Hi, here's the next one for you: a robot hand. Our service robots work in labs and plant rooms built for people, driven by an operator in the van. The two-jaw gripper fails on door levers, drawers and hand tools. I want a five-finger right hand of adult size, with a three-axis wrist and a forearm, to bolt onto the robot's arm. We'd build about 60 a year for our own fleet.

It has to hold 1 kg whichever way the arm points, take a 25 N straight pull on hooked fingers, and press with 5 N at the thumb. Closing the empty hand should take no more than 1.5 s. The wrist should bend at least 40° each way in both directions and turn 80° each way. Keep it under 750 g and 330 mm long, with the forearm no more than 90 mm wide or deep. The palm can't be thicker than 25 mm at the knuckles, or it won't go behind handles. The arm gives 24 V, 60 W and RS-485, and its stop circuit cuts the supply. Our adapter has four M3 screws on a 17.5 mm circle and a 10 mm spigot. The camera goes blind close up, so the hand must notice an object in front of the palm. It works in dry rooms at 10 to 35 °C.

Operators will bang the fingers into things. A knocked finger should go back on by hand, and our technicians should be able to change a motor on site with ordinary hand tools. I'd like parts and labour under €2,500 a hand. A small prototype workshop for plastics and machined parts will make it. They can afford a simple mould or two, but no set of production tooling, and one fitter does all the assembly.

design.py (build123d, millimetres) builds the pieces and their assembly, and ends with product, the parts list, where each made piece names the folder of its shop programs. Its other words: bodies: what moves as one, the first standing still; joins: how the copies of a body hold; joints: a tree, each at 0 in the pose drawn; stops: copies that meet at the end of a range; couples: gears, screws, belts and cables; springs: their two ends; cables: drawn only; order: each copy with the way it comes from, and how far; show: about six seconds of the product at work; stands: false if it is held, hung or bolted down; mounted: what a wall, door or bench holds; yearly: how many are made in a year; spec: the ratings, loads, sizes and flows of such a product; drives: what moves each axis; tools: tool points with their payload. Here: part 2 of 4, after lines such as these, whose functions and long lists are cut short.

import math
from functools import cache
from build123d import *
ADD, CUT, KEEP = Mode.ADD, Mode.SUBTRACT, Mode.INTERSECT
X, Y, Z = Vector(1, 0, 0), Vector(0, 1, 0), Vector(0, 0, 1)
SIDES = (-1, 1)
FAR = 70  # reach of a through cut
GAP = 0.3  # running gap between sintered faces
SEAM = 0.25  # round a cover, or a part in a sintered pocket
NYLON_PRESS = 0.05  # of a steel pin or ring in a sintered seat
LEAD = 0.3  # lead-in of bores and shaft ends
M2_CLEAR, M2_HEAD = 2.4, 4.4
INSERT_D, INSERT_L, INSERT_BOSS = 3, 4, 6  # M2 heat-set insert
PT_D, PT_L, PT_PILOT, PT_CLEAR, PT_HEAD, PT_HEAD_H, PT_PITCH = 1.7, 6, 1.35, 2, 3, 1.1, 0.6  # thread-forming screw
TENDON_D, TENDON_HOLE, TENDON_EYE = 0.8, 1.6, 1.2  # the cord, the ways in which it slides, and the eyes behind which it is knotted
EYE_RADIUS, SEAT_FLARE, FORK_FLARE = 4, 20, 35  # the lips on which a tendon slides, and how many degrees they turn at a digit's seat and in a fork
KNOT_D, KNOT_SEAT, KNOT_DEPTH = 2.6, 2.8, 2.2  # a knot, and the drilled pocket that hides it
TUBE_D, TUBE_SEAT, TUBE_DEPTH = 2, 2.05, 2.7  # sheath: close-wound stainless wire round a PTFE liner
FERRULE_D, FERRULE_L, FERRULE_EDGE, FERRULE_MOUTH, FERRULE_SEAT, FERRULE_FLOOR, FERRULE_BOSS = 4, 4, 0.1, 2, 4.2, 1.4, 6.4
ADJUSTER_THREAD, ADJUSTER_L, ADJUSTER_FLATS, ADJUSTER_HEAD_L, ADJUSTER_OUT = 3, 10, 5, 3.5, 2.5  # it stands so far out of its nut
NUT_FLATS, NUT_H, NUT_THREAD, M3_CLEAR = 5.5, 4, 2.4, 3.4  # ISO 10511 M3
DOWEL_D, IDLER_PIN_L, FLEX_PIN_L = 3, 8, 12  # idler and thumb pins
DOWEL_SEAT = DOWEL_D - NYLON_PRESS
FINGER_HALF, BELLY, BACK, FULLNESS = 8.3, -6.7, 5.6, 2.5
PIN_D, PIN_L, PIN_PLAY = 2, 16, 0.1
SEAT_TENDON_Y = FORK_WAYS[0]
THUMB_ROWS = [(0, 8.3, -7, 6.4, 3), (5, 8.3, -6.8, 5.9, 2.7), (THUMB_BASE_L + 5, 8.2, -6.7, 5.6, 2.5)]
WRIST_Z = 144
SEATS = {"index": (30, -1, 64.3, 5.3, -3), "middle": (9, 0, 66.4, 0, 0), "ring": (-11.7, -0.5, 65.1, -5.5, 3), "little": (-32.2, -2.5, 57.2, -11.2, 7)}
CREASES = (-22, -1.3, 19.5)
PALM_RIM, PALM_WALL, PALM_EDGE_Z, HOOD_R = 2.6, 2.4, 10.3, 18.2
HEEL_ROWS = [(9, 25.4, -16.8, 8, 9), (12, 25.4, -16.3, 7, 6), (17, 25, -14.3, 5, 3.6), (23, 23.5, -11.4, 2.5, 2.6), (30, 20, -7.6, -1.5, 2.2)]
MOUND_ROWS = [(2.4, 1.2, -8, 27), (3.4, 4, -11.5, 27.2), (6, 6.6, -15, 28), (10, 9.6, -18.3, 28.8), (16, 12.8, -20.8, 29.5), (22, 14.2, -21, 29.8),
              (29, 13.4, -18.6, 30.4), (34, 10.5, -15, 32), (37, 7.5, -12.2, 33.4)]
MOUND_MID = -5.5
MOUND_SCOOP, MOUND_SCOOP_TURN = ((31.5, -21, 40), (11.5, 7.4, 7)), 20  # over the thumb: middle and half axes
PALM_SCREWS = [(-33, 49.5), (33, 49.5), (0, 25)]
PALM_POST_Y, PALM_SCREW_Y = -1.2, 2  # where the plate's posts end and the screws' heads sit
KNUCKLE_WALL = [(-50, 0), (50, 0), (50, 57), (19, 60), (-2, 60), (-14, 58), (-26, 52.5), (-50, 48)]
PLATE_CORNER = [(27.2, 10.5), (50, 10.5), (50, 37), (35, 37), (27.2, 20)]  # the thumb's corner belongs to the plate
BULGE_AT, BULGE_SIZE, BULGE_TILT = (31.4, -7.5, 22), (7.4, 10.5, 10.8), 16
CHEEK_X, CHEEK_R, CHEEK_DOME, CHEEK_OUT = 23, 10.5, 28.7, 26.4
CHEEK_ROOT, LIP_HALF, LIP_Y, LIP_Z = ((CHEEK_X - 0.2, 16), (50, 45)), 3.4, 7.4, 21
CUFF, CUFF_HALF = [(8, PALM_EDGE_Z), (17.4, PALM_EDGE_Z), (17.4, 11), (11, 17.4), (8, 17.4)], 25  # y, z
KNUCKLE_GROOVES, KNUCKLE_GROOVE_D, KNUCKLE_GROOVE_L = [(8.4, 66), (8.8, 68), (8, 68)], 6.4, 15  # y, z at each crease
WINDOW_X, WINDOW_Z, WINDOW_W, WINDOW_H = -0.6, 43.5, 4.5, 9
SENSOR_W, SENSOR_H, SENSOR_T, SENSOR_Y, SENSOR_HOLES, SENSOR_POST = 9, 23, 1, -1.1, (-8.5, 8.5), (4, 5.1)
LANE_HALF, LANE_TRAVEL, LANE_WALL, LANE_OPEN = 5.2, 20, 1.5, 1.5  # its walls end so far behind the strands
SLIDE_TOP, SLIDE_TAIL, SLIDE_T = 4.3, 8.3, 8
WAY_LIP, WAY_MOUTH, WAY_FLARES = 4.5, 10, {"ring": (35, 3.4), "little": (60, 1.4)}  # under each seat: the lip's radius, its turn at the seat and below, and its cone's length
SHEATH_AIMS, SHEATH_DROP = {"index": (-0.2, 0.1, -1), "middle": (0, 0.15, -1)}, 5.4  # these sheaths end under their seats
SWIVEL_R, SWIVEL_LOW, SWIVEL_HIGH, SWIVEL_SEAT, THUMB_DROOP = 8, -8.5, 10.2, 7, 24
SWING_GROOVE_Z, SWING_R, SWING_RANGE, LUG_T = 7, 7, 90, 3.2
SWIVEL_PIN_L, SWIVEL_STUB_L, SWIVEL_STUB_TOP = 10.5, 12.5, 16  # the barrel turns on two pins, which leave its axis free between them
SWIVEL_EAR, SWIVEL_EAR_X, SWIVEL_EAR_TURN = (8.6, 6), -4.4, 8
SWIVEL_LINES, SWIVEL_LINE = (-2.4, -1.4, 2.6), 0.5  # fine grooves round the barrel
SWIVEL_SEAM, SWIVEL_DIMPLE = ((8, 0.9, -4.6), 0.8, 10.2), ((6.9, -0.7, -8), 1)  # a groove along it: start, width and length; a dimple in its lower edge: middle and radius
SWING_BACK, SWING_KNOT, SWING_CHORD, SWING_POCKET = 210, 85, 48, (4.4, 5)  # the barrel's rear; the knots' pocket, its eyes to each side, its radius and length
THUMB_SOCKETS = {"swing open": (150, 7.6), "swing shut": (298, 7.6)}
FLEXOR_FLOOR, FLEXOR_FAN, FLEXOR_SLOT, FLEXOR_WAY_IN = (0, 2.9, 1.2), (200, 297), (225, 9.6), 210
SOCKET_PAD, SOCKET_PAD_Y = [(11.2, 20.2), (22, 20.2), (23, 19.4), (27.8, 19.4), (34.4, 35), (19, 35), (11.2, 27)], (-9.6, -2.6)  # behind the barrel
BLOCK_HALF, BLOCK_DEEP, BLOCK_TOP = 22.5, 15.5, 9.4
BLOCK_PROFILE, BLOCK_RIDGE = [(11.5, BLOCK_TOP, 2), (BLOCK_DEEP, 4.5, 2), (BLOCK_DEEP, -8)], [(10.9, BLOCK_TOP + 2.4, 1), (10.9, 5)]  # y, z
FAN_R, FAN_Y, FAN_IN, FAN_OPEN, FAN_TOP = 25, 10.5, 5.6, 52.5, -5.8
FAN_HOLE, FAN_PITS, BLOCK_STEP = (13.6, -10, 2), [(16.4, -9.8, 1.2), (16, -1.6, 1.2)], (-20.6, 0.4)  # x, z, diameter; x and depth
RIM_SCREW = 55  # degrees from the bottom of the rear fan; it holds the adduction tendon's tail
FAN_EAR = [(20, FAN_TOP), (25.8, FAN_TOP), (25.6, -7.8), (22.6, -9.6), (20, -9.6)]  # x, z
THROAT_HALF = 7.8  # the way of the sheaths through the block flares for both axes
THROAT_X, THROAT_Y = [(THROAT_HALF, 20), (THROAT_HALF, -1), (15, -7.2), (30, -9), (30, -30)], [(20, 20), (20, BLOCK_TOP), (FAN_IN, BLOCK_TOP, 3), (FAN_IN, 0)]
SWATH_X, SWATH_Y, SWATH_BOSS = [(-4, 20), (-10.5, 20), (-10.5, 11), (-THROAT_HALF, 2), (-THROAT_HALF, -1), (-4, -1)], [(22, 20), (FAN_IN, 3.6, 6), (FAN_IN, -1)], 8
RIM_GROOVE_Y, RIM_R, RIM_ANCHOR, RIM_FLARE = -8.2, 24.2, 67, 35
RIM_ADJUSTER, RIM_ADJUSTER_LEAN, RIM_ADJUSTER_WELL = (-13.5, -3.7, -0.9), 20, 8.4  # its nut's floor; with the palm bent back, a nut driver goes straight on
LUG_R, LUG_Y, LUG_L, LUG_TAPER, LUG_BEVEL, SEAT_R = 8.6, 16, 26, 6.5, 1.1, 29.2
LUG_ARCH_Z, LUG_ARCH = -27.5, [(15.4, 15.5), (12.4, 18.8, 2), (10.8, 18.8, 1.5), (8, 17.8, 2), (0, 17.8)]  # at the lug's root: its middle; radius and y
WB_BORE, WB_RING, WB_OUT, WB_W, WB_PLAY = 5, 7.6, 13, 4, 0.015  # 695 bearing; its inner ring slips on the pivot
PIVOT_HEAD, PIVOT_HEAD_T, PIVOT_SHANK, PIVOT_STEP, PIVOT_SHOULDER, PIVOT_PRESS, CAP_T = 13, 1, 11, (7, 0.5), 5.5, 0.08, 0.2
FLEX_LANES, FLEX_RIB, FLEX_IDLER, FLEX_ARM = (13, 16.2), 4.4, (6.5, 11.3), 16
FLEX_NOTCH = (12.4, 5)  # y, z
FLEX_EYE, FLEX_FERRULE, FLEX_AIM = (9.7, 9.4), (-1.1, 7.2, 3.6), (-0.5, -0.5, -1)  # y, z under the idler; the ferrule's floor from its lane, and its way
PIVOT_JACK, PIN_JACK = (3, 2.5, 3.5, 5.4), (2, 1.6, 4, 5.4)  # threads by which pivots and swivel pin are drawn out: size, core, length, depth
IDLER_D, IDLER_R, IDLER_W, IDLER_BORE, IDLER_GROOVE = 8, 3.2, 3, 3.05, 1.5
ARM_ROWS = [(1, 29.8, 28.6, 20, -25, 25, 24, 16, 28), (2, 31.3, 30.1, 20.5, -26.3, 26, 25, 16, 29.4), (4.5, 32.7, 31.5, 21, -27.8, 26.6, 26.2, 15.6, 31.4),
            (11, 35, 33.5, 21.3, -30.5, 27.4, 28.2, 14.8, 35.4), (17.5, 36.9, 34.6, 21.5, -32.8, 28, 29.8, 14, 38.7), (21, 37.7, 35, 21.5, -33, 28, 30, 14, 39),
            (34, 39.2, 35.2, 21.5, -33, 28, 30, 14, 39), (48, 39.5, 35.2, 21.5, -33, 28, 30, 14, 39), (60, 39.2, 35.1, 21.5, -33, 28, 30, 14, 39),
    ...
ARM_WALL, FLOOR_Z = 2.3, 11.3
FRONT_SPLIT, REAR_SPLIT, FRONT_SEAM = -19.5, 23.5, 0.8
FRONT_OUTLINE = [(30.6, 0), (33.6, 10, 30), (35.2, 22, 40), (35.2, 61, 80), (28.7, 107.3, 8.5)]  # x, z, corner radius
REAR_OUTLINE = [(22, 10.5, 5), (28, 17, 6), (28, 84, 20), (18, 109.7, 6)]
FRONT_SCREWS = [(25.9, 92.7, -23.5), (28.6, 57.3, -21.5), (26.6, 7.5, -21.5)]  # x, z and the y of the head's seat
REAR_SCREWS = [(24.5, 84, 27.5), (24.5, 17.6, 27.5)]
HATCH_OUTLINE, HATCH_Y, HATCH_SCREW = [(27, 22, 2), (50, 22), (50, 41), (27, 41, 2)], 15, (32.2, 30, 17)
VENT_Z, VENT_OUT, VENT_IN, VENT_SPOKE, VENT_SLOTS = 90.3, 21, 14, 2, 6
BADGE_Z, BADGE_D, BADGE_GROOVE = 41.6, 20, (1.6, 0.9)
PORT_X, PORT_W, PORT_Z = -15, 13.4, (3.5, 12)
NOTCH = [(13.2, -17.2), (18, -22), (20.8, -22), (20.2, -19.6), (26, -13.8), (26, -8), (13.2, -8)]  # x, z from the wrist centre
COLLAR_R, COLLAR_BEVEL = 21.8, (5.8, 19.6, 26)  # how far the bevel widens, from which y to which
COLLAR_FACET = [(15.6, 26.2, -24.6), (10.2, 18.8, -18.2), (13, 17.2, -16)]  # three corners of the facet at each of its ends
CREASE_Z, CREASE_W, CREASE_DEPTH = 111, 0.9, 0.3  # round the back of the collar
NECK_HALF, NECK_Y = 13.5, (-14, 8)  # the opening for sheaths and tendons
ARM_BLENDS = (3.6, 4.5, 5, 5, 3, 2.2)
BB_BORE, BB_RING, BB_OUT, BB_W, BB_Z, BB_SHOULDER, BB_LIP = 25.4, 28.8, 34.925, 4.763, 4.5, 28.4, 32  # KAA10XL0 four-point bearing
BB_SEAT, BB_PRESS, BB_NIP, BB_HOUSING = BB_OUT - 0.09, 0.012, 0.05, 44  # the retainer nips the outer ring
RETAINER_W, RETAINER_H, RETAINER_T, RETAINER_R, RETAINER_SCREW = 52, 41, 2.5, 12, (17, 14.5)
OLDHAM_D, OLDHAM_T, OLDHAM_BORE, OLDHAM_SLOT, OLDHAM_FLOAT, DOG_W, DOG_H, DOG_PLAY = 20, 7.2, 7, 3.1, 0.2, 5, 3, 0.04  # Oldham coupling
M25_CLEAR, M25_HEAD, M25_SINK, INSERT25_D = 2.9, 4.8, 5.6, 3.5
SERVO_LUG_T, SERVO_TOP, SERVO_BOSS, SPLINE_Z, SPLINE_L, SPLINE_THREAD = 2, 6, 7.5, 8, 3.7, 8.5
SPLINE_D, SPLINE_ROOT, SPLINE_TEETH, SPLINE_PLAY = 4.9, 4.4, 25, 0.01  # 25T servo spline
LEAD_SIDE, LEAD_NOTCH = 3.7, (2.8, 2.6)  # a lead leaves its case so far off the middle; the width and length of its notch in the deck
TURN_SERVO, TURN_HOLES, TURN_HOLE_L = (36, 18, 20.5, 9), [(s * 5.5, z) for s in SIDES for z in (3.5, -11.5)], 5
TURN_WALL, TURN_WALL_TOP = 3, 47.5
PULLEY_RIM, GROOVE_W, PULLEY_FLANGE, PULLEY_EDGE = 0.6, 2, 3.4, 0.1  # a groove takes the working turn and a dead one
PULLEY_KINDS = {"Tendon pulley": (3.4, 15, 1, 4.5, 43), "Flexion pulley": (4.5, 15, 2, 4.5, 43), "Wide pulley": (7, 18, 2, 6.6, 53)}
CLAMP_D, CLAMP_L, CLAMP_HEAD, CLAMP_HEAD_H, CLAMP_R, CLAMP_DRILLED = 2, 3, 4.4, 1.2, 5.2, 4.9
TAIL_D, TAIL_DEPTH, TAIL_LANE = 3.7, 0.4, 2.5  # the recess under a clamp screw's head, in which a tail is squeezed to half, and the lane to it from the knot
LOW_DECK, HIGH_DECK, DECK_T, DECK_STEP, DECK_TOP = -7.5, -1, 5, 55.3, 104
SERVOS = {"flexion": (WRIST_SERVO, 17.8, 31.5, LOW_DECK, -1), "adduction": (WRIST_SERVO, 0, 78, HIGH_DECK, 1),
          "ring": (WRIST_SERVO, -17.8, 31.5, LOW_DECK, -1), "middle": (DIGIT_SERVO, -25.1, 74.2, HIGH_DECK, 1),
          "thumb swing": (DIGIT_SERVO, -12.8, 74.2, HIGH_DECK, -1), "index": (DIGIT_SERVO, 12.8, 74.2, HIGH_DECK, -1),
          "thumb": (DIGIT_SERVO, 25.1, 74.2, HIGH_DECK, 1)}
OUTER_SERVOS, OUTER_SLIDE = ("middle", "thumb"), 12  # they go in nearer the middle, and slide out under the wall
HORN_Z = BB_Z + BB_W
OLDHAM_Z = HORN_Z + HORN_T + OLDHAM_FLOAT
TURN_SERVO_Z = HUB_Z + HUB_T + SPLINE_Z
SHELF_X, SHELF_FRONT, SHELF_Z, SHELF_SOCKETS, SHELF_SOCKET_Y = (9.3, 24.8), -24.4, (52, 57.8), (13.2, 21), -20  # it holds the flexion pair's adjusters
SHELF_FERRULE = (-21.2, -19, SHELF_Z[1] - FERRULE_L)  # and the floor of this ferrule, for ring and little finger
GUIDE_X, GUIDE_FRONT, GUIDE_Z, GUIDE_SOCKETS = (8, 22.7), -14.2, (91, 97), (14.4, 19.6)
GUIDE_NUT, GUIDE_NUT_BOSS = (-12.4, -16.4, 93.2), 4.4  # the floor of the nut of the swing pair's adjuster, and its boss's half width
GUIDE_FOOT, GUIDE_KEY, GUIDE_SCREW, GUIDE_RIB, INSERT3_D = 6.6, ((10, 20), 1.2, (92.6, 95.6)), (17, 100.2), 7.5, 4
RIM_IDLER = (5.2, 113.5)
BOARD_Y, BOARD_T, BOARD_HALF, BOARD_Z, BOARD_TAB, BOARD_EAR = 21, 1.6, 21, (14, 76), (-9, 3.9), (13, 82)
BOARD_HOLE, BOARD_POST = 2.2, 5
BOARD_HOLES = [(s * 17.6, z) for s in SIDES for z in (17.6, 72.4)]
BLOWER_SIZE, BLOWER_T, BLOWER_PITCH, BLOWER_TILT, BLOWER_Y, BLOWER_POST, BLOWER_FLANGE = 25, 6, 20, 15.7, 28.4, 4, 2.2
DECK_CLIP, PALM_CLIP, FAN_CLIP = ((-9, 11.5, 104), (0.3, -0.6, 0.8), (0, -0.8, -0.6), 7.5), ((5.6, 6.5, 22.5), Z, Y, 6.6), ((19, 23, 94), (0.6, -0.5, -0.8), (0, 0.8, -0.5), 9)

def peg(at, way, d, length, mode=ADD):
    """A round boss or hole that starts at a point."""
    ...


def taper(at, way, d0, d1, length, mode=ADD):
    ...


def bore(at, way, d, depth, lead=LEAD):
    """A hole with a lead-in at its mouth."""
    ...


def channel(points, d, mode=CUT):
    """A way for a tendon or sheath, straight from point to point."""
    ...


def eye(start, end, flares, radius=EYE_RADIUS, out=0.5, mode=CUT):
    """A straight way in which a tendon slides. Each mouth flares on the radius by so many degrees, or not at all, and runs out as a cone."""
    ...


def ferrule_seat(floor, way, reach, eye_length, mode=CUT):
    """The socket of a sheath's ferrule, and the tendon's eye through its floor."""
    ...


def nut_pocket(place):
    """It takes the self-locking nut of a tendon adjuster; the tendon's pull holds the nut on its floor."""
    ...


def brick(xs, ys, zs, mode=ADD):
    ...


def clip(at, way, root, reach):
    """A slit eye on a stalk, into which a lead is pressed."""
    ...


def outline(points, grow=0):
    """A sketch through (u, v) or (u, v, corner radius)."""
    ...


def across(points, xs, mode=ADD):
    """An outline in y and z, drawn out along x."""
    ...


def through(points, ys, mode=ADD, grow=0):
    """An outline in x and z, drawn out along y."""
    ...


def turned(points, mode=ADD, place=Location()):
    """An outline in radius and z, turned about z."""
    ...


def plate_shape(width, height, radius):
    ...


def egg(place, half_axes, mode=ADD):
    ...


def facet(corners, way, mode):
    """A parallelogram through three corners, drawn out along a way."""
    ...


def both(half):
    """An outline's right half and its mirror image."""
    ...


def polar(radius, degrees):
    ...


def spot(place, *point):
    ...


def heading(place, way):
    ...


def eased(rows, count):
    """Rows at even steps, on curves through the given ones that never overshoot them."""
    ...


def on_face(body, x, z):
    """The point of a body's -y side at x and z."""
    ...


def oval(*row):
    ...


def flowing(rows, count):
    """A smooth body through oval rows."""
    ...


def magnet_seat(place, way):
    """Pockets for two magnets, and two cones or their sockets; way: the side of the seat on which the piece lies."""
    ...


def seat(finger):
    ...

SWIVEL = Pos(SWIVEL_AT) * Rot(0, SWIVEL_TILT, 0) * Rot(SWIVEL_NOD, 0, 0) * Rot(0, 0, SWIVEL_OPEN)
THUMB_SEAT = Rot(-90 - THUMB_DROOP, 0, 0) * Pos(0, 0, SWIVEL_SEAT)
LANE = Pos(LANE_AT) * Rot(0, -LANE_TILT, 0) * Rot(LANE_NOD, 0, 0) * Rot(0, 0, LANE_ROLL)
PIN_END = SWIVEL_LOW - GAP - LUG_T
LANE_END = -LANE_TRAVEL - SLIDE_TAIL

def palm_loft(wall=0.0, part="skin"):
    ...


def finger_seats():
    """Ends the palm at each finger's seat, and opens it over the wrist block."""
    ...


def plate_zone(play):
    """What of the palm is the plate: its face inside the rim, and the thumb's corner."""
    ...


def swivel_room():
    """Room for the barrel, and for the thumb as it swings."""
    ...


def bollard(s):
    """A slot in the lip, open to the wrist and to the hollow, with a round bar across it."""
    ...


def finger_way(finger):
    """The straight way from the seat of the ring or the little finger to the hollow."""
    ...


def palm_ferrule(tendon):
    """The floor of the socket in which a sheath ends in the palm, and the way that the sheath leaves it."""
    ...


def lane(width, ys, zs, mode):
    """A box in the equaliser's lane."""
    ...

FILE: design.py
def make_palm_body():
    with BuildPart() as room:
        add(palm_loft(PALM_WALL, "room"))
        through(KNUCKLE_WALL, (-30, 30), KEEP)
        with BuildPart(mode=CUT):  # what stays inside: the cheeks' roots, the screws' posts, the ferrules' bosses, the equaliser's lane, the rear tendon's lip
            for s in SIDES:
                through([(s * x, z) for x, z in ((CHEEK_ROOT[0][0], 0), *CHEEK_ROOT, (CHEEK_ROOT[1][0], 0))], (-30, 30))
            for x, z in PALM_SCREWS:
                peg((x, PALM_POST_Y, z), Y, INSERT_BOSS + 0.6, 30)
            for floor, way in map(palm_ferrule, SHEATH_AIMS):
                peg(floor - way * 3, way, FERRULE_BOSS, FERRULE_L + 3)
            lane(2 * (LANE_HALF + LANE_WALL), (LANE_OPEN, 20), (LANE_END, SLIDE_TOP + 5), ADD)
            lane(2 * (LANE_HALF + LANE_WALL), (-SLIDE_T / 2, 20), (LANE_END - FERRULE_FLOOR - FERRULE_L, LANE_END), ADD)
            brick((FLEX_LANES[1] - LIP_HALF, FLEX_LANES[1] + LIP_HALF), (LIP_Y, 30), (0, LIP_Z))
    with BuildPart() as cheeks:
        Sphere(CHEEK_DOME, rotation=(0, 0, 90))
        brick((-CHEEK_OUT, CHEEK_OUT), (-12, 12), (0, 12))
        across([(-CHEEK_R, 11), (-CHEEK_R, -CHEEK_R, CHEEK_R - 0.01), (CHEEK_R, -CHEEK_R, CHEEK_R - 0.01), (CHEEK_R, 11)], (-30, 30), KEEP)
        brick((-CHEEK_X, CHEEK_X), (-20, 20), (-20, 20), CUT)
        for s in SIDES:
            pivot_hole(X * s, BLOCK_HALF)
    with BuildPart() as body:
        add(palm_loft())
        across(CUFF, (-CUFF_HALF, CUFF_HALF))
        add(room.part, mode=CUT)
        clip(*PALM_CLIP)
        finger_seats()
        add(cheeks.part)
        add(plate_zone(0.15), mode=CUT)
        brick((SOCKET_PAD[1][0], FAR), (-FAR, 2), (SOCKET_PAD[2][1] - GAP, PLATE_CORNER[3][1] - 1), CUT)  # the plate's corner is the wall here
        for finger in SEATS:
            magnet_seat(seat(finger), -1)
        with BuildPart(mode=CUT):
            for x, (y, z) in zip(CREASES, KNUCKLE_GROOVES):  # grooves between the knuckles
                taper((x, y, z), (0, 0.1, -1), KNUCKLE_GROOVE_D, 0.6, KNUCKLE_GROOVE_L)
            for finger in SHEATH_AIMS:
                floor, way = palm_ferrule(finger)
                eye(floor, floor - way * SHEATH_DROP, (SEAT_FLARE, SEAT_FLARE), mode=ADD)
                peg(floor, way, FERRULE_SEAT, FERRULE_L + 1)
            for finger, (flare, cone) in WAY_FLARES.items():
                eye(*finger_way(finger), (WAY_MOUTH, flare), WAY_LIP, cone, ADD)
            lane(2 * LANE_HALF, (-8, SLIDE_T / 2 + 0.2), (LANE_END, SLIDE_TOP), ADD)
            ferrule_seat(*palm_ferrule("ring"), FERRULE_L + 1, FERRULE_FLOOR + 1, ADD)
            for x, z in PALM_SCREWS:
                peg((x, PALM_SCREW_Y, z), Y, M2_HEAD, 20)
                peg((x, PALM_SCREW_Y, z), -Y, M2_CLEAR, 5)
                peg((x, PALM_POST_Y, z), -Y, INSERT_BOSS + 0.6, 9)
        bollard(1)
        swivel_room()
    return body.part


def make_palm_plate():
    along_x = Location(Plane((0, 0, 0), x_dir=Z, z_dir=X))  # the mound's rows run along x
    mound = Solid.make_loft([along_x * Pos(mid, 0, 0) * Rot(0, 0, 180) * oval(x, half, face, 2 * MOUND_MID - face, 2.2) for x, half, face, mid in eased(MOUND_ROWS, 14)])
    with BuildPart() as ear:  # carries the lower end of the swivel's pin
        with BuildSketch(Plane.XY.offset(PIN_END)):
            with Locations((SWIVEL_EAR_X, 0)):
                Ellipse(*SWIVEL_EAR)
        extrude(amount=LUG_T + 1)
        fillet(ear.faces().sort_by(Axis.Z)[0].edges(), 1.6)
    with BuildPart() as plate:
        add(palm_loft())
        add(flowing(HEEL_ROWS, 8))
        add(mound)
        egg(Pos(BULGE_AT) * Rot(0, BULGE_TILT, 0), BULGE_SIZE)
        add(SWIVEL * Rot(0, 0, SWIVEL_EAR_TURN) * ear.part)
        add(plate_zone(0), mode=KEEP)
        egg(Pos(MOUND_SCOOP[0]) * Rot(0, 0, MOUND_SCOOP_TURN), MOUND_SCOOP[1], CUT)
        finger_seats()
        through(SOCKET_PAD, SOCKET_PAD_Y)
        with BuildPart():  # posts for a ferrule, the screws and the sensor, and the rail that keeps the equaliser in its lane
            peg(*palm_ferrule("swing open"), FERRULE_BOSS, FERRULE_L - 0.4)
            for x, z in PALM_SCREWS:
                peg((x, PALM_POST_Y, z), -Y, INSERT_BOSS, PALM_POST_Y - on_face(palm_loft(), x, z).Y - 1.4)
            for dz in SENSOR_HOLES:
                peg((WINDOW_X, SENSOR_Y - SENSOR_T, WINDOW_Z + dz), -Y, *SENSOR_POST)
            rail = [(-SLIDE_T / 2 - GAP, LANE_END + 1), (-SLIDE_T / 2 - GAP, -SLIDE_TOP), (-SLIDE_T / 2 - 1.6, -SLIDE_TOP), (-SLIDE_T / 2 - 3.4, LANE_END + 1)]
            extrude(LANE * (Plane.YZ * outline(rail)), LANE_HALF - 0.5, both=True)
        lane(2 * LANE_HALF, (-SLIDE_T / 2 - GAP, 0), (LANE_END, SLIDE_TOP + GAP), CUT)
        swivel_room()
        for x, z in PALM_SCREWS:
            bore((x, PALM_POST_Y, z), -Y, INSERT_D, INSERT_L + 1.5, 0.2)
        bore(spot(SWIVEL, 0, 0, PIN_END), heading(SWIVEL, Z), DOWEL_SEAT, SWIVEL_STUB_TOP - PIN_END)
        with BuildPart(mode=CUT):
            with BuildSketch(Plane.XZ):
                with Locations((WINDOW_X, WINDOW_Z)):
                    SlotOverall(WINDOW_H, WINDOW_W, rotation=90)
            extrude(amount=20)
            for dz in SENSOR_HOLES:
                peg((WINDOW_X, SENSOR_Y - SENSOR_T, WINDOW_Z + dz), -Y, PT_PILOT, SENSOR_POST[1] + 0.5)
            for tendon, (_, run) in THUMB_SOCKETS.items():
                ferrule_seat(*palm_ferrule(tendon), 3 * FERRULE_L, run, ADD)
            turn, width = FLEXOR_SLOT
            extrude(SWIVEL * Rot(0, 0, turn) * Pos(0, 0, FLEXOR_FLOOR[2]) * (Plane.YZ * plate_shape(width, FERRULE_SEAT + 0.2, 1)), 2 * SWIVEL_R + 1)
        bollard(-1)
    return plate.part


def swing_chord():
    return [Vector(*polar(SWING_R, SWING_KNOT + s * SWING_CHORD), SWING_GROOVE_Z) for s in SIDES]

def swivel_way():
    """The flexor's way from its ferrule to the thumb's seat."""
    return [Vector(FLEXOR_FLOOR), spot(THUMB_SEAT, 0, SEAT_TENDON_Y, 0)]


def make_thumb_swivel():
    with BuildPart() as swivel:
        turned([(0, SWIVEL_LOW), (SWIVEL_R, SWIVEL_LOW, 3.2), (SWIVEL_R, SWIVEL_HIGH, 1.2), (0, SWIVEL_HIGH)])
        with BuildPart():  # the thumb's seat
            extrude(THUMB_SEAT * Face(oval(0, FINGER_HALF - 0.2, *THUMB_ROWS[0][2:])), SWIVEL_SEAT - 2, dir=heading(THUMB_SEAT, -Z))
            brick((-20, 20), (-20, 20), (SWIVEL_LOW + 0.1, 20), KEEP)
        with Locations(THUMB_SEAT * Pos(0, 2.2, 0)):
            Box(30, 20, 10, align=(Align.CENTER, Align.CENTER, Align.MIN), mode=CUT)
        magnet_seat(THUMB_SEAT, -1)
        turned([(SWING_R - TENDON_D / 2, SWING_GROOVE_Z - 0.6), (12, SWING_GROOVE_Z - 0.7), (12, SWING_GROOVE_Z + 0.7), (SWING_R - TENDON_D / 2, SWING_GROOVE_Z + 0.6)], CUT)
        for z in SWIVEL_LINES:
            with BuildPart(mode=CUT):
                with Locations((0, 0, z)):
                    Torus(SWIVEL_R, SWIVEL_LINE / 2, rotation=(0, 0, 90))
                brick((-20, 20), (-20, 0), (-20, 20), KEEP)
        peg(SWIVEL_SEAM[0], Z, *SWIVEL_SEAM[1:], CUT)
        with Locations(SWIVEL_DIMPLE[0]):
            Sphere(SWIVEL_DIMPLE[1], mode=CUT)
        channel(swing_chord(), TENDON_EYE)  # each swing tendon comes in by an eye, and is knotted in a pocket that is open at the top
        with BuildSketch(Plane.XY.offset(SWING_GROOVE_Z - KNOT_D / 2)):
            with Locations(polar(SWING_POCKET[0], SWING_KNOT)):
                SlotOverall(SWING_POCKET[1], KNOT_D, rotation=SWING_KNOT + 90)
        extrude(amount=SWIVEL_HIGH, mode=CUT)
        mouth, half = Vector(FLEXOR_FLOOR) - Y * FERRULE_L, FERRULE_SEAT / 2 + 0.1
        left, right = ([(s * half, mouth.Y), (s * half + u, mouth.Y + v)] for s, (u, v) in zip(SIDES, (polar(14, a) for a in FLEXOR_FAN)))
        extrude(Plane.XY.offset(mouth.Z) * outline([*left, (-14, -14), *right[::-1]]), half, both=True, mode=CUT)
        peg(FLEXOR_FLOOR, -Y, FERRULE_SEAT, FERRULE_L + 1, CUT)
        eye(*swivel_way(), (SEAT_FLARE, SEAT_FLARE))
        bore((0, 0, SWIVEL_LOW), Z, DOWEL_D + PIN_PLAY, 30)
    return swivel.part


def make_equaliser():
    half = LANE_HALF - SEAM
    with BuildPart() as slide:
        brick((-half, half), (-SLIDE_T / 2, SLIDE_T / 2), (-SLIDE_TAIL, SLIDE_TOP))
        chamfer(slide.edges().filter_by(Axis.Z), LEAD)
        brick((-half, half), (-IDLER_W / 2 - SEAM, IDLER_W / 2 + SEAM), (-IDLER_D / 2 - GAP, SLIDE_TOP), CUT)
        bore((0, -SLIDE_T / 2, 0), Y, DOWEL_SEAT, SLIDE_T)
        peg((0, 0, -IDLER_D / 2), -Z, TENDON_EYE, SLIDE_TAIL, CUT)
        peg((0, 0, -IDLER_D / 2 - GAP), -Z, KNOT_SEAT, KNOT_DEPTH, CUT)  # the knot's pocket
    return slide.part


def jack_thread(size, core, length, depth):
    """A tapped hole in the end at z = 0 of a piece that lies below it."""
    peg((0, 0, 0), -Z, size, length, CUT)
    peg((0, 0, 0), -Z, core, depth, CUT)


def drawn_pin(length):
    with BuildPart() as pin:
        turned([(0, 0), (DOWEL_D / 2, 0), (DOWEL_D / 2, LEAD - length), (DOWEL_D / 2 - LEAD, -length), (0, -length)])
        jack_thread(*PIN_JACK)
    return pin.part


def make_swivel_pin():  # its tapped end is knurled, to hold in the nylon; drawn smooth
    return drawn_pin(SWIVEL_PIN_L)


def make_swivel_stub():  # it is pressed through the barrel into the mound, and the flexor's ferrule keeps it there
    return drawn_pin(SWIVEL_STUB_L)


# ---- Wrist
def pivot_hole(way, block_face):
    reach = block_face + PIVOT_SHOULDER
    peg(way * (reach + 1), -way, PIVOT_HEAD + 2 * SEAM, PIVOT_HEAD_T + 1, CUT)
    bore(way * (reach - PIVOT_HEAD_T), -way, PIVOT_SHANK, PIVOT_SHOULDER - PIVOT_HEAD_T)


def flexion_idler(s):
    """Each flexion tendon comes up on the side away from its lip, so that it keeps its lever arm to the end of the range."""
    return Vector(FLEX_LANES[s > 0], -s * FLEX_IDLER[0], FLEX_IDLER[1])


def flexion_way(s):
    """A flexion tendon's way in the block: its ferrule's floor, the way that its sheath leaves, and its eye under the idler; s: -1 for the tendon to the front lip."""
    x = FLEX_LANES[s > 0]
    return Vector(x + FLEX_FERRULE[0], -s * FLEX_FERRULE[1], FLEX_FERRULE[2]), Vector(FLEX_AIM[0], -s * FLEX_AIM[1], FLEX_AIM[2]).normalized(), Vector(x, -s * FLEX_EYE[0], FLEX_EYE[1])


def flexion_pin(s):
    return Vector(FLEX_LANES[1] + FLEX_RIB, *tuple(flexion_idler(s))[1:])


IN_NUT = Pos(0, 0, NUT_H + ADJUSTER_OUT - ADJUSTER_L)  # an adjuster's place in its nut
RIM_NUT = Pos(RIM_ADJUSTER) * Rot(RIM_ADJUSTER_LEAN, 0, 0) * Rot(0, 0, 90)
RIM_SCREW_AT = Pos(0, (FAN_Y + FAN_IN) / 2, 0) * Rot(0, 180 - RIM_SCREW, 0) * Pos(0, 0, FAN_R)


def make_wrist_block():
    lean = polar(1, FAN_OPEN - 90)
    corner = (LUG_R + 0.5) / math.sin(math.radians(FAN_OPEN))
    recess = both([(0.01, corner), (40 * lean[0], corner + 40 * lean[1]), (40, -40)])
    with BuildPart() as block:
        across(both(BLOCK_PROFILE), (-BLOCK_HALF, BLOCK_HALF))
        across(both(BLOCK_RIDGE), (0.6 - BLOCK_HALF, BLOCK_HALF - 0.6))  # under the palm's edge
        with BuildPart():  # the rib that carries the flexion tendons
            peg((FLEX_LANES[0] - FLEX_RIB, 0, 0), X, 2 * (FLEX_ARM + 0.4), FLEX_PIN_L)
            brick((0, 30), (-12.4, 12.4), (5, 30), KEEP)
        with BuildPart():  # the fans
            peg((0, -FAN_Y, 0), Y, 2 * FAN_R, 2 * FAN_Y)
            brick((-30, 30), (-20, 20), (FAN_TOP, 30), CUT)
            for s in SIDES:  # ears before and behind the cheeks
                through([(s * x, z) for x, z in FAN_EAR], (-FAN_Y, FAN_Y))
                peg((s * BLOCK_HALF, 0, 0), X * s, 2 * (CHEEK_R + 0.4), 10, CUT)
                brick((s * BLOCK_HALF, s * 30), (-7.4, 7.4), (-20, 0), CUT)
        for s in SIDES:
            through(recess, (s * FAN_Y, s * 20), CUT)
        with BuildPart(mode=CUT):  # a step across the little finger's end
            across(both(BLOCK_PROFILE), (-BLOCK_HALF, BLOCK_STEP[0]))
            across(both([(y - BLOCK_STEP[1], *rest) for y, *rest in BLOCK_PROFILE]), (-BLOCK_HALF, BLOCK_STEP[0]), CUT)
        through(both(THROAT_X), (-FAN_IN, FAN_IN), CUT)
        across(both(THROAT_Y), (-THROAT_HALF, THROAT_HALF), CUT)
        with BuildPart(mode=CUT):
            across(both(SWATH_Y), (-20, 0))
            through(SWATH_X, (-30, 30), KEEP)
            for s in SIDES:
                turned([(0, FAN_IN), (SWATH_BOSS, FAN_IN, 1.2), (SWATH_BOSS, 20), (0, 20)], CUT, Rot(s * 90, 0, 0))
        for way, reach in ((X, BLOCK_HALF), (-X, BLOCK_HALF), (Y, FAN_Y), (-Y, FAN_Y)):
            bore(way * reach, -way, WB_OUT - NYLON_PRESS, WB_W, 0.2)
            peg(way * reach, -way, WB_OUT - 2, WB_W + 1, CUT)
        rim = Pos(0, RIM_GROOVE_Y, 0) * Rot(90, 0, 0) * Rot(0, 0, -90 - RIM_ANCHOR)
        groove = outline([(RIM_R - TENDON_D / 2 - 0.1, -0.6), (FAN_R + 0.5, -0.9), (FAN_R + 0.5, 0.9), (RIM_R - TENDON_D / 2 - 0.1, 0.6)])
        revolve(rim * (Plane.XZ * groove), Axis.Z.located(rim), 2 * RIM_ANCHOR, mode=CUT)
        for s in SIDES:
            eye(*rim_anchor(s), (RIM_FLARE, RIM_FLARE))
            floor, way, top = flexion_way(s)
            peg(floor, way, FERRULE_SEAT, 3 * FERRULE_L, CUT)
            channel([floor, top], FERRULE_MOUTH)
            peg((FAN_HOLE[0], s * FAN_Y, FAN_HOLE[1]), -Y * s, FAN_HOLE[2], FAN_Y - FAN_IN, CUT)
            (x, y, z), room = flexion_idler(s), IDLER_D / 2 + 0.4
            across([(y - room, 20), (y - room, z - room, 4), (y + room, z - room, 4), (y + room, 20)], (x - IDLER_W / 2 - SEAM, x + IDLER_W / 2 + SEAM), CUT)
            bore(flexion_pin(s), -X, DOWEL_SEAT, FLEX_PIN_L + 2)
            peg(flexion_pin(s), X, DOWEL_D + 1, 5, CUT)
        for x, z, d in FAN_PITS:
            peg((x, -FAN_Y, z), Y, d, d / 2, CUT)
        peg(RIM_SCREW_AT.position, heading(RIM_SCREW_AT, -Z), PT_PILOT, PT_L + 1, CUT)
        nut_pocket(RIM_NUT)
        peg(spot(RIM_NUT, 0, 0, NUT_H), heading(RIM_NUT, Z), RIM_ADJUSTER_WELL, 12, CUT)
        channel(rim_rise(), M3_CLEAR)
        with BuildPart(mode=CUT):  # the track on which both tendons lie, and its notch in the shoulders
            brick((FLEX_LANES[0] - 1, FLEX_LANES[1] + 1), (-20, 20), (4, 20))
            peg((0, 0, 0), X, 2 * FLEX_ARM - TENDON_D - 0.2, 30, CUT)
            for s in SIDES:
                brick((FLEX_LANES[0] - 1, FLEX_LANES[1] + 1), (s * FLEX_NOTCH[0], s * 20), (FLEX_NOTCH[1], 20))
    return block.part


def rim_anchor(s):
    """An adduction tendon leaves the rim by a hole: one is knotted between the fans, the other goes on to its adjuster."""
    (x0, z0), (x1, z1) = polar(RIM_R, RIM_ANCHOR - 91), polar(RIM_R - 4.5, RIM_ANCHOR - 97)
    return [(s * x0, RIM_GROOVE_Y, z0), (s * x1, -FAN_IN + 0.6, z1)]


def rim_rise():
    """The tendon's straight way from that hole up to the adjuster's mouth."""
    start, end = Vector(rim_anchor(-1)[1]), spot(RIM_NUT * IN_NUT, 0, 0, -0.3)
    return [start + (end - start) * share for share in (0.25, 0.85)]


SHANK_R, STUB_R, PIVOT_L = (PIVOT_SHANK + PIVOT_PRESS) / 2, (WB_BORE - WB_PLAY) / 2, PIVOT_SHOULDER + WB_W - CAP_T
HEAD_Z, SHANK_Z, STEP_Z = CAP_T - PIVOT_HEAD_T, CAP_T + PIVOT_STEP[1] - PIVOT_SHOULDER, CAP_T - PIVOT_SHOULDER
PIVOT_PROFILE = [(0, 0), (PIVOT_HEAD / 2 - 0.2, 0), (PIVOT_HEAD / 2, -0.2), (PIVOT_HEAD / 2, HEAD_Z), (SHANK_R, HEAD_Z), (SHANK_R, SHANK_Z + LEAD), (SHANK_R - LEAD, SHANK_Z),
                 (PIVOT_STEP[0] / 2, SHANK_Z), (PIVOT_STEP[0] / 2, STEP_Z), (STUB_R, STEP_Z), (STUB_R, LEAD - PIVOT_L), (STUB_R - LEAD, -PIVOT_L), (0, -PIVOT_L)]


def make_wrist_pivot():  # its shank is knurled, to hold in the nylon; drawn smooth
    with BuildPart() as pivot:
        turned(PIVOT_PROFILE)
        jack_thread(*PIVOT_JACK)
    return pivot.part


# ---- Forearm
def arm_section(row, wall):
    """An octagon with two more soft corners each side, all of them blended."""
    z, half, seam, flat, face, rear_x, rear_y, back_flat, back = row
    deep = -face / 33
    side = [(flat, face), (seam, -21 * min(1, deep + 0.1)), (half, -10 * deep), (half, 10 * deep), (rear_x, rear_y), (back_flat, back)]
    corners = [Vector(x, y, z) for x, y in both(side)]
    ways = [(b - a).normalized() for a, b in zip(corners, corners[1:] + corners[:1])]
    inward = [Z.cross(w) for w in ways]
    corners = [c + (inward[k - 1] + inward[k]) * (wall / (1 + inward[k - 1].dot(inward[k]))) for k, c in enumerate(corners)]
    blends, edges = [], []
    for k, (corner, blend) in enumerate(zip(corners, ARM_BLENDS + ARM_BLENDS[::-1])):
        ends = [corner + (other - corner).normalized() * min(blend, 0.44 * (other - corner).length) for other in (corners[k - 1], corners[(k + 1) % 12])]
        blends.append((ends[0], corner, ends[1]))
    for this, following in zip(blends, blends[1:] + blends[:1]):
        edges += [Edge.make_bezier(*this), Edge.make_line(this[2], following[0])]
    return Wire(edges)


@cache
def arm_loft(wall=0.0):
    rows = eased(ARM_ROWS, 36)
    if wall:
        rows = [row for row in rows if ARM_ROWS[0][0] + 1.5 < row[0] < 122]
    return Solid.make_loft([arm_section(row, wall) for row in rows])


def servo_place(name):
    if name == "rotation":
        return Location(Plane((0, 0, TURN_SERVO_Z), x_dir=Y, z_dir=-Z))
    size, x, z, deck, end = SERVOS[name]
    return Location(Plane((x, deck, z + end * size[3]), x_dir=Z * end, z_dir=-Y))


def lug_screws(size):
    return [(s * size[4] / 2 - size[3], 0) for s in SIDES]


def turn_screws():
    """Where the rotation servo's screws bear on the wall behind it."""
    return [spot(servo_place("rotation"), TURN_SERVO[0] / 2 - TURN_SERVO[3] + TURN_WALL, v, w) for v, w in TURN_HOLES]


def lead_notch(name):
    """Lets a servo's lead through the deck, where the servo is pushed in."""
    (length, _, _, shaft, *_), x, *_ = SERVOS[name]
    slide = -math.copysign(OUTER_SLIDE, x) if name in OUTER_SERVOS else 0
    with Locations(Pos(slide, 0, 0) * servo_place(name) * Pos(length / 2 - shaft + GAP, LEAD_SIDE, 0)):
        Box(2 * LEAD_NOTCH[1], LEAD_NOTCH[0], 2 * GUIDE_RIB + 4, mode=CUT)


def shelf_nuts():
    return [(x, SHELF_SOCKET_Y, SHELF_Z[1] - NUT_H + 0.2) for x in SHELF_SOCKETS]


def upright_nut(floor):
    return Pos(floor) * Rot(0, 0, 90)


def mirrored(screws):
    return [(s * x, z, y) for x, z, y in screws for s in SIDES]


def port(mode):
    brick((PORT_X - PORT_W / 2, PORT_X + PORT_W / 2), (BOARD_Y - GAP, FAR), PORT_Z, mode)


def retainer_screws():
    return [(s * RETAINER_SCREW[0], t * RETAINER_SCREW[1]) for s in SIDES for t in SIDES]


def retainer_recess(mode):
    extrude(plate_shape(RETAINER_W + 2 * GAP, RETAINER_H + 2 * GAP, RETAINER_R + GAP), BB_Z + BB_NIP, mode=mode)


def guide_keys(play, mode):
    """They take the sheaths' thrust from the guide into the deck, and bear on their lower faces."""
    (x0, x1), deep, (z0, z1) = GUIDE_KEY
    for s in SIDES:
        brick((s * (x0 - play), s * (x1 + play)), (HIGH_DECK, HIGH_DECK + deep + play), (z0, z1 + 2 * play), mode)


def cover_screws():
    """x, z, the seat's y, the split's y and the way into the body, of the front cover's, the rear cover's and the hatch's screws."""
    return ([(*s, FRONT_SPLIT, 1) for s in mirrored(FRONT_SCREWS)] + [(*s, REAR_SPLIT, -1) for s in mirrored(REAR_SCREWS)] + [(*HATCH_SCREW, HATCH_Y, -1)])


def lug_face(y, less):
    radius = LUG_R - less
    foot = radius / math.cos(math.radians(LUG_TAPER)) + LUG_L * math.tan(math.radians(LUG_TAPER))
    with BuildSketch(Plane.XZ.offset(-y)) as face:
        with BuildLine():
            top = CenterArc((0, 0), radius, LUG_TAPER, 180 - 2 * LUG_TAPER)
            Polyline(top @ 0, (foot, -LUG_L), (-foot, -LUG_L), top @ 1)
        make_face()
    return face.sketch


def lug():
    """The tapered lug behind the wrist block, about the wrist centre."""
    with BuildPart() as part:
        loft([lug_face(FAN_Y + 0.5, 0), lug_face(LUG_Y - 1.8, 0), lug_face(LUG_Y, LUG_BEVEL)], ruled=True)
        with BuildPart():  # its root rises in an arch toward the collar
            turned([(0, LUG_ARCH[0][1]), *LUG_ARCH], place=Pos(0, 0, LUG_ARCH_Z) * Rot(-90, 0, 0))
            extrude(lug_face(LUG_Y - 1, LUG_BEVEL + 0.05), 6, dir=Y, mode=KEEP)
        pivot_hole(Y, FAN_Y)
    return part.part


def make_forearm_body():
    wrist = Pos(0, 0, WRIST_Z)
    with BuildPart() as frame:  # what lies inside the shell
        peg((0, 0, 0), Z, BB_HOUSING, FLOOR_Z)
        brick((-FAR, FAR), (FRONT_SPLIT, RETAINER_H / 2 + 2.5), (0, BB_Z + 2))
        brick((-FAR, FAR), (-RETAINER_SCREW[1] - 4, RETAINER_SCREW[1] + 4), (0, FLOOR_Z))
        across([(LOW_DECK, 0), (LOW_DECK + DECK_T, 0), (LOW_DECK + DECK_T, DECK_STEP - 2.5), (HIGH_DECK + DECK_T, DECK_STEP - 2.5),
                (HIGH_DECK + DECK_T, DECK_TOP), (HIGH_DECK, DECK_TOP), (HIGH_DECK, DECK_STEP), (LOW_DECK, DECK_STEP)], (-FAR, FAR))
        brick((-FAR, FAR), (HIGH_DECK, GUIDE_RIB), (GUIDE_KEY[2][1], DECK_TOP))
        for s in SIDES:
            brick((s * SHELF_X[0], s * SHELF_X[1]), (SHELF_FRONT, HIGH_DECK), SHELF_Z)
            brick((s * SHELF_X[0], s * FAR), (FRONT_SPLIT + 6, HIGH_DECK), SHELF_Z)
        for floor in shelf_nuts():
            nut_pocket(upright_nut(floor))
        ferrule_seat(SHELF_FERRULE, Z, FERRULE_L, FERRULE_L)
        length, width, depth, shaft = TURN_SERVO
        end, foot, inside = length / 2 - shaft, TURN_SERVO_Z - SERVO_BOSS, (-width / 2 - 0.1, width / 2 + 0.1)
        across([(LOW_DECK, foot), (end + TURN_WALL, foot), (end + TURN_WALL, TURN_WALL_TOP), (HIGH_DECK + DECK_T, DECK_STEP), (LOW_DECK, DECK_STEP)],
               (-width / 2 - 2, width / 2 + 2))  # the rotation servo's pocket, whose sides rise into the deck's step
        brick(inside, (LOW_DECK - 1, end), (FLOOR_Z, TURN_SERVO_Z + depth + GAP), CUT)
        brick(inside, (HIGH_DECK + DECK_T, end + TURN_WALL), (TURN_WALL_TOP, DECK_STEP), CUT)  # the way for its lead and plug
        brick((-OLDHAM_D / 2 - 1.2, OLDHAM_D / 2 + 1.2), (LOW_DECK - 1, end), (FLOOR_Z, foot), CUT)  # room for the coupling
        for at in turn_screws():
            peg(at, -Y, M25_CLEAR, TURN_WALL, CUT)
        for x, z in BOARD_HOLES:
            peg((x, BOARD_Y, z), -Y, BOARD_POST, DECK_T)
            brick((x, math.copysign(FAR, x)), (BOARD_Y - DECK_T, BOARD_Y - 1.5), (z - 2.4, z + 2.4))
        for x, z, _, y, way in cover_screws():
            peg((x, y, z), Y * way, INSERT_BOSS, 6)
            brick((x, math.copysign(FAR, x)), (y, y + 6 * way), (z - 2.4, z + 2.4))
        for size, x, z, deck, _ in SERVOS.values():
            brick((x - size[1] / 2 - GAP, x + size[1] / 2 + GAP), (deck - 1, deck + DECK_T + 1), (z - size[0] / 2 - GAP, z + size[0] / 2 + GAP), CUT)
        for name in SERVOS:
            lead_notch(name)
        pilots = [spot(servo_place(name), u, v, 0) for name, servo in SERVOS.items() for u, v in lug_screws(servo[0])]
        pilots += [(x, BOARD_Y - DECK_T, z) for x, z in BOARD_HOLES]
        with Locations(*[Plane(Vector(p), z_dir=Y) for p in pilots]):
            Cylinder(PT_PILOT / 2, DECK_T, align=(Align.CENTER, Align.CENTER, Align.MIN), mode=CUT)
        guide_keys(SEAM, CUT)
        for s in SIDES:
            peg((s * GUIDE_SCREW[0], GUIDE_RIB, GUIDE_SCREW[1]), -Y, M3_CLEAR, GUIDE_RIB - HIGH_DECK, CUT)
        clip(*DECK_CLIP)
        add(arm_loft(ARM_WALL / 2), mode=KEEP)
    with BuildPart() as seat_:  # the wrist block's seat, the notches and the collar's bevel
        peg((0, -FAN_Y - 0.5, 0), Y, 2 * SEAT_R, 2 * FAN_Y + 1)
        peg((0, -BLOCK_DEEP - 0.4, 0), Y, 2 * BLOCK_HALF + 2.6, 2 * BLOCK_DEEP + 0.8)
        for s in SIDES:
            through([(s * x, z) for x, z in NOTCH], (-FAR, FAR))
            wider, start, end = COLLAR_BEVEL
            turned([(0, 0), (COLLAR_R, 0), (COLLAR_R, start), (COLLAR_R + wider, end), (0, end)], place=Rot(s * 90, 0, 0))
            for t in SIDES:
                facet([(s * x, t * y, z) for x, y, z in COLLAR_FACET], Y * t * 10, ADD)
    with BuildPart() as body:
        add(arm_loft())
        with BuildPart(mode=CUT):
            add(arm_loft(ARM_WALL))
            peg((0, -FAR, WRIST_Z), Y, 2 * SEAT_R + 2 * ARM_WALL, 2 * FAR, CUT)
        with BuildPart(mode=CUT):
            through(both(FRONT_OUTLINE), (-FAR, FRONT_SPLIT))
            through(both(REAR_OUTLINE), (REAR_SPLIT, FAR))
            through(HATCH_OUTLINE, (HATCH_Y, FAR))
            add(wrist * seat_.part)
        with BuildPart(mode=CUT):
            brick((-FAR, FAR), (0, FAR), (CREASE_Z - CREASE_W, CREASE_Z))
            extrude(Face(arm_section(next(row for row in ARM_ROWS if row[0] == CREASE_Z), CREASE_DEPTH)), 2 * CREASE_W, both=True, mode=CUT)
        add([frame.part, wrist * lug(), wrist * Rot(0, 0, 180) * lug()])
        with BuildPart(mode=CUT):
            for x, z, _, y, way in cover_screws():
                peg((x, y, z), Y * way, INSERT_D, INSERT_L + 1.2)
                taper((x, y, z), Y * way, INSERT_D + 0.4, INSERT_D, 0.2)
            brick((-NECK_HALF, NECK_HALF), NECK_Y, (DECK_TOP + 2, WRIST_Z - SEAT_R + 4.4))
            for name in OUTER_SERVOS:  # room for the outer pulleys to be slipped on, and to turn with their screws
                for gap, lift in ((GAP / 2, SPLINE_L), (2 * GAP, CLAMP_HEAD_H + GAP)):
                    peg(spot(servo_place(name), 0, 0, SPLINE_Z), -Y, PULLEY_KINDS["Tendon pulley"][1] + 2 * gap, pulley_t("Tendon pulley") + lift + GAP)
            retainer_recess(ADD)
            turned([(0, BB_Z), (BB_OUT / 2 + LEAD, BB_Z), (BB_SEAT / 2, BB_Z + LEAD), (BB_SEAT / 2, HORN_Z), (BB_LIP / 2, HORN_Z), (BB_LIP / 2, FLOOR_Z + 0.5),
                    (BB_SHOULDER / 2 + 0.6, OLDHAM_Z + 0.4), (0, OLDHAM_Z + 0.4)])
            for x, y in retainer_screws():
                peg((x, y, BB_Z), Z, INSERT25_D, INSERT_L + 1.5)
            port(ADD)
            brick((PORT_X - 4.5, PORT_X + 4.5), (BOARD_Y - 2, BOARD_Y), PORT_Z)
            brick((PORT_X - PORT_W / 2, PORT_X + PORT_W / 2), (BOARD_Y - GAP, REAR_SPLIT + 1), (PORT_Z[0], BOARD_Z[0] + 0.5))
    return body.part

def make_front_cover():
    with BuildPart() as cover:
        add(arm_loft())
        with BuildPart(mode=CUT):
            add(arm_loft(ARM_WALL))
            for x, z, _ in mirrored(FRONT_SCREWS):
                peg((x, 0, z), -Y, INSERT_BOSS + 0.6, FAR, CUT)
        through(both(FRONT_OUTLINE), (-FAR, FRONT_SPLIT), KEEP, -SEAM)
        with BuildPart(mode=CUT):  # a rebate widens the seam
            through(both(FRONT_OUTLINE), (-FAR, 0))
            through(both(FRONT_OUTLINE), (-FAR, 0), CUT, -FRONT_SEAM)
            add(arm_loft(ARM_WALL / 2), mode=CUT)
        with BuildPart(mode=CUT):
            retainer_recess(ADD)
            peg((0, 0, 2), Z, BB_HOUSING + 2 * GAP, FLOOR_Z)
            for x, z, y in mirrored(FRONT_SCREWS):
                peg((x, y, z), -Y, M2_HEAD, 20)
                peg((x, y, z), Y, M2_CLEAR, 20)
    return cover.part


BLOWER = Pos(0, BLOWER_Y, VENT_Z) * Rot(90 + BLOWER_TILT, 0, 0)  # its z points into the forearm


def fan_screws():
    return [(s * BLOWER_PITCH / 2, t * BLOWER_PITCH / 2) for s in SIDES for t in SIDES]


def make_rear_cover():
    with BuildPart() as cover:
        add(arm_loft())
        with BuildPart(mode=CUT):
            add(arm_loft(ARM_WALL))
            for x, z, _ in mirrored(REAR_SCREWS):
                peg((x, 0, z), Y, INSERT_BOSS + 0.6, FAR, CUT)
        through(both(REAR_OUTLINE), (REAR_SPLIT, FAR), KEEP, -SEAM)
        for u, v in fan_screws():  # posts that reach into the fan's open corners
            peg(spot(BLOWER, u, v, BLOWER_T - BLOWER_FLANGE), heading(BLOWER, -Z), BLOWER_POST, BLOWER_T + 0.4)
        with BuildPart():
            clip(*FAN_CLIP)
            add(arm_loft(ARM_WALL / 2), mode=KEEP)
        with BuildPart(mode=CUT):
            through(HATCH_OUTLINE, (HATCH_Y, FAR))
            port(ADD)
            for x, z, y in mirrored(REAR_SCREWS):
                peg((x, y, z), Y, M2_HEAD, 20)
                peg((x, y, z), -Y, M2_CLEAR, 20)
            for u, v in fan_screws():
                peg(spot(BLOWER, u, v, BLOWER_T - BLOWER_FLANGE), heading(BLOWER, -Z), PT_PILOT, DECK_T)
            with BuildSketch(Plane.XZ.offset(-REAR_SPLIT)):
                with Locations((0, VENT_Z)):
                    Circle(VENT_OUT / 2)
                    Circle(VENT_IN / 2, mode=CUT)
                    with PolarLocations(VENT_OUT / 2, VENT_SLOTS, 90):
                        Rectangle(VENT_OUT, VENT_SPOKE, mode=CUT)
            extrude(amount=-30)
            with BuildSketch(Plane.XZ.offset(BADGE_GROOVE[1] - max(row[-1] for row in ARM_ROWS))):
                with Locations((0, BADGE_Z)):
                    Circle(BADGE_D / 2)
                    Circle(BADGE_D / 2 - BADGE_GROOVE[0], mode=CUT)
            extrude(amount=-2)
    return cover.part


def make_service_hatch():
    x, z, y = HATCH_SCREW
    with BuildPart() as hatch:
        add(arm_loft())
        with BuildPart(mode=CUT):
            add(arm_loft(ARM_WALL))
            peg((x, 0, z), Y, INSERT_BOSS, FAR, CUT)
        through(HATCH_OUTLINE, (HATCH_Y, FAR), KEEP, -SEAM)
        peg((x, y, z), Y, M2_HEAD, 20, CUT)
        peg((x, y, z), -Y, M2_CLEAR, 20, CUT)
    return hatch.part


# ---- Drive pieces
def spline_points(play=0.0):
    return [polar((SPLINE_ROOT if k % 2 else SPLINE_D) / 2 + play, 180 * k / SPLINE_TEETH) for k in range(2 * SPLINE_TEETH)]


def groove_z(groove):
    return PULLEY_RIM + GROOVE_W / 2 + groove * (GROOVE_W + PULLEY_RIM)


def pulley_t(kind):
    return PULLEY_KINDS[kind][2] * (GROOVE_W + PULLEY_RIM) + PULLEY_FLANGE


def guide_floor(x):
    return x, HIGH_DECK - SPLINE_Z - groove_z(0), GUIDE_Z[1] - FERRULE_L


# servo, groove, side of the pulley that the tendon leaves, and the floor of its ferrule or of its adjuster's nut
TENDONS = {"middle": ("middle", 0, 1, guide_floor(-GUIDE_SOCKETS[1])), "swing shut": ("thumb swing", 0, -1, guide_floor(-GUIDE_SOCKETS[0])),
           "index": ("index", 0, 1, guide_floor(GUIDE_SOCKETS[0])), "thumb": ("thumb", 0, -1, guide_floor(GUIDE_SOCKETS[1])), "ring": ("ring", 0, -1, SHELF_FERRULE),
           "extend": ("flexion", 0, -1, shelf_nuts()[0]), "flex": ("flexion", 1, 1, shelf_nuts()[1]), "swing open": ("thumb swing", 1, 1, GUIDE_NUT)}
GUIDE_FLOORS, ADJUSTED = [Vector(tendon[3]) for tendon in list(TENDONS.values())[:4]], list(TENDONS)[5:]


def make_tendon_guide():
    """Takes the ends of the upper servos' sheaths, and holds the two idlers under the wrist block's rim."""
    (x0, x1), (z0, z1), (x, z) = GUIDE_X, GUIDE_Z, RIM_IDLER
    cheeks = (RIM_GROOVE_Y - IDLER_PIN_L / 2, RIM_GROOVE_Y + IDLER_PIN_L / 2)
    with BuildPart() as guide:
        through(both([(x + 4.6, z + 3.5, 3), (x0 + 3.8, z - 9, 4), (x0 + 3.8, z1 - 1)]), cheeks)
        through(both([(x0, z - 8, 3), (x0, z0)]), (-FAR, FAR), CUT)
        through(both([(x0 - 2, z - 4, 2), (x0 - 2, z0)]), (-FAR, RIM_GROOVE_Y), CUT)
        brick((-x1, x1), (RIM_GROOVE_Y - IDLER_W / 2 - SEAM, RIM_GROOVE_Y + IDLER_W / 2 + SEAM), (z - 4.6, z + 5), CUT)
        brick((-x0, x0), (RIM_GROOVE_Y - IDLER_W / 2 - SEAM, RIM_GROOVE_Y + IDLER_W / 2 + SEAM), (z - 9, z), CUT)
        for s in SIDES:
            brick((s * x0, s * x1), (GUIDE_FRONT, HIGH_DECK), (z0, z1))
            brick((s * x0, s * x1), (HIGH_DECK - GUIDE_FOOT, HIGH_DECK), (z1, DECK_TOP))
            bore((s * x, cheeks[0], z), Y, DOWEL_SEAT, IDLER_PIN_L)
        guide_keys(0, ADD)
        for s in SIDES:
            bore((s * GUIDE_SCREW[0], HIGH_DECK, GUIDE_SCREW[1]), -Y, INSERT3_D, INSERT_L + 1.5, 0.2)
        brick((GUIDE_NUT[0] - GUIDE_NUT_BOSS, -x0), (GUIDE_NUT[1] - GUIDE_NUT_BOSS, GUIDE_FRONT), (z0, z1))
        nut_pocket(upright_nut(GUIDE_NUT))
        for floor in GUIDE_FLOORS:
            ferrule_seat(floor, Z, FERRULE_L, z1 - z0)
            taper(floor + Z * (FERRULE_L - LEAD), Z, FERRULE_SEAT, FERRULE_SEAT + LEAD, LEAD, CUT)
    return guide.part


def tendon_socket(length, d, depth):
    """Through a ferrule or an adjuster that stands on z = 0: the socket of a sheath or knot, the tendon's eye and its coned mouth."""
    peg((0, 0, length), -Z, d, depth, CUT)
    peg((0, 0, 0), Z, TENDON_EYE, length, CUT)
    taper((0, 0, 0), Z, FERRULE_MOUTH, TENDON_EYE, (FERRULE_MOUTH - TENDON_EYE) / 2 * math.sqrt(3), CUT)


def make_sheath_ferrule():
    with BuildPart() as ferrule:
        turned([(0, 0), (FERRULE_D / 2 - FERRULE_EDGE, 0), (FERRULE_D / 2, FERRULE_EDGE), (FERRULE_D / 2, FERRULE_L), (0, FERRULE_L)])
        tendon_socket(FERRULE_L, TUBE_SEAT, TUBE_DEPTH)
    return ferrule.part


ADJUSTER_TOP, ADJUSTER_THREAD_L = ADJUSTER_L + ADJUSTER_HEAD_L, ADJUSTER_L - 1
ADJUSTER_PROFILE = [(ADJUSTER_THREAD / 2 - LEAD, 0), (ADJUSTER_THREAD / 2, LEAD), (ADJUSTER_THREAD / 2, ADJUSTER_L), (ADJUSTER_FLATS / 2, ADJUSTER_L),
                    (ADJUSTER_FLATS / 2 + 0.5, ADJUSTER_L + 0.5)]


def hollow_screw(socket_d, socket_depth):
    """It takes the slack out of a tendon pair, and is turned by its hexagon."""
    with BuildPart() as screw:
        with BuildSketch():
            RegularPolygon(ADJUSTER_FLATS / 2, 6, major_radius=False)
        extrude(amount=ADJUSTER_TOP)
        turned([(0, 0), *ADJUSTER_PROFILE, *[(r, ADJUSTER_TOP + ADJUSTER_L - z) for r, z in ADJUSTER_PROFILE[:2:-1]], (0, ADJUSTER_TOP)], KEEP)
        tendon_socket(ADJUSTER_TOP, socket_d, socket_depth)
    return screw.part


def make_tendon_adjuster():
    return hollow_screw(TUBE_SEAT, TUBE_DEPTH)


def make_knot_adjuster():
    return hollow_screw(KNOT_SEAT, KNOT_DEPTH)


IDLER_ROOT = IDLER_R - TENDON_D / 2


def clamp_holes(kind):
    return [(0, s * CLAMP_R) for s in SIDES[-PULLEY_KINDS[kind][2]:]]


def pulley_eyes(kind):
    """Each tendon comes up from its groove by an eye, is knotted in a pocket over it, and its tail is wound in the recess under a clamp screw's head."""
    _, _, grooves, radius, turn = PULLEY_KINDS[kind]
    return [polar(radius, s * turn) for s in SIDES[-grooves:]]


def pulley(kind):
    (radius, flange, grooves, *_), thick = PULLEY_KINDS[kind], pulley_t(kind)
    root = radius - TENDON_D / 2
    with BuildPart() as part:
        Cylinder(flange / 2, thick, align=(Align.CENTER, Align.CENTER, Align.MIN))
        chamfer(part.edges().filter_by(GeomType.CIRCLE), PULLEY_EDGE)
        for z in map(groove_z, range(grooves)):
            turned([(root, z - GROOVE_W / 2), (flange, z - GROOVE_W / 2), (flange, z + GROOVE_W / 2), (root, z + GROOVE_W / 2)], CUT)
        extrude(outline(spline_points(SPLINE_PLAY)), thick, dir=Z, mode=CUT)  # 25T servo spline
        for x, y in clamp_holes(kind):
            peg((x, y, thick), -Z, CLAMP_D, PULLEY_FLANGE, CUT)
            peg((x, y, thick), -Z, 0.8 * CLAMP_D, CLAMP_DRILLED, CUT)
            peg((x, y, thick), -Z, TAIL_D, TAIL_DEPTH, CUT)
        with BuildSketch(Plane.XY.offset(thick)):
            for clamp, knot in zip(map(Vector, clamp_holes(kind)), map(Vector, pulley_eyes(kind))):
                SlotCenterPoint((clamp + knot) / 2, knot, TAIL_LANE)
        extrude(amount=-TAIL_DEPTH, mode=CUT)
        with Locations(*[(x, y, thick) for x, y in pulley_eyes(kind)]):
            CounterBoreHole(TENDON_EYE / 2, KNOT_SEAT / 2, KNOT_DEPTH)
    return part.part


def make_tendon_pulley():
    return pulley("Tendon pulley")


def make_flexion_pulley():
    return pulley("Flexion pulley")


def make_wide_pulley():
    return pulley("Wide pulley")


def make_idler():
    low, high = (IDLER_W - IDLER_GROOVE) / 2, (IDLER_W + IDLER_GROOVE) / 2
    with BuildPart() as idler:
        turned([(IDLER_BORE / 2, 0), (IDLER_D / 2, 0), (IDLER_D / 2, low), (IDLER_ROOT, low), (IDLER_ROOT, high), (IDLER_D / 2, high), (IDLER_D / 2, IDLER_W), (IDLER_BORE / 2, IDLER_W)])
    return idler.part


HUB_TOP = HORN_Z - 0.3  # the horn clamps the inner ring, not the hub
HUB_R = (BB_BORE + BB_PRESS) / 2
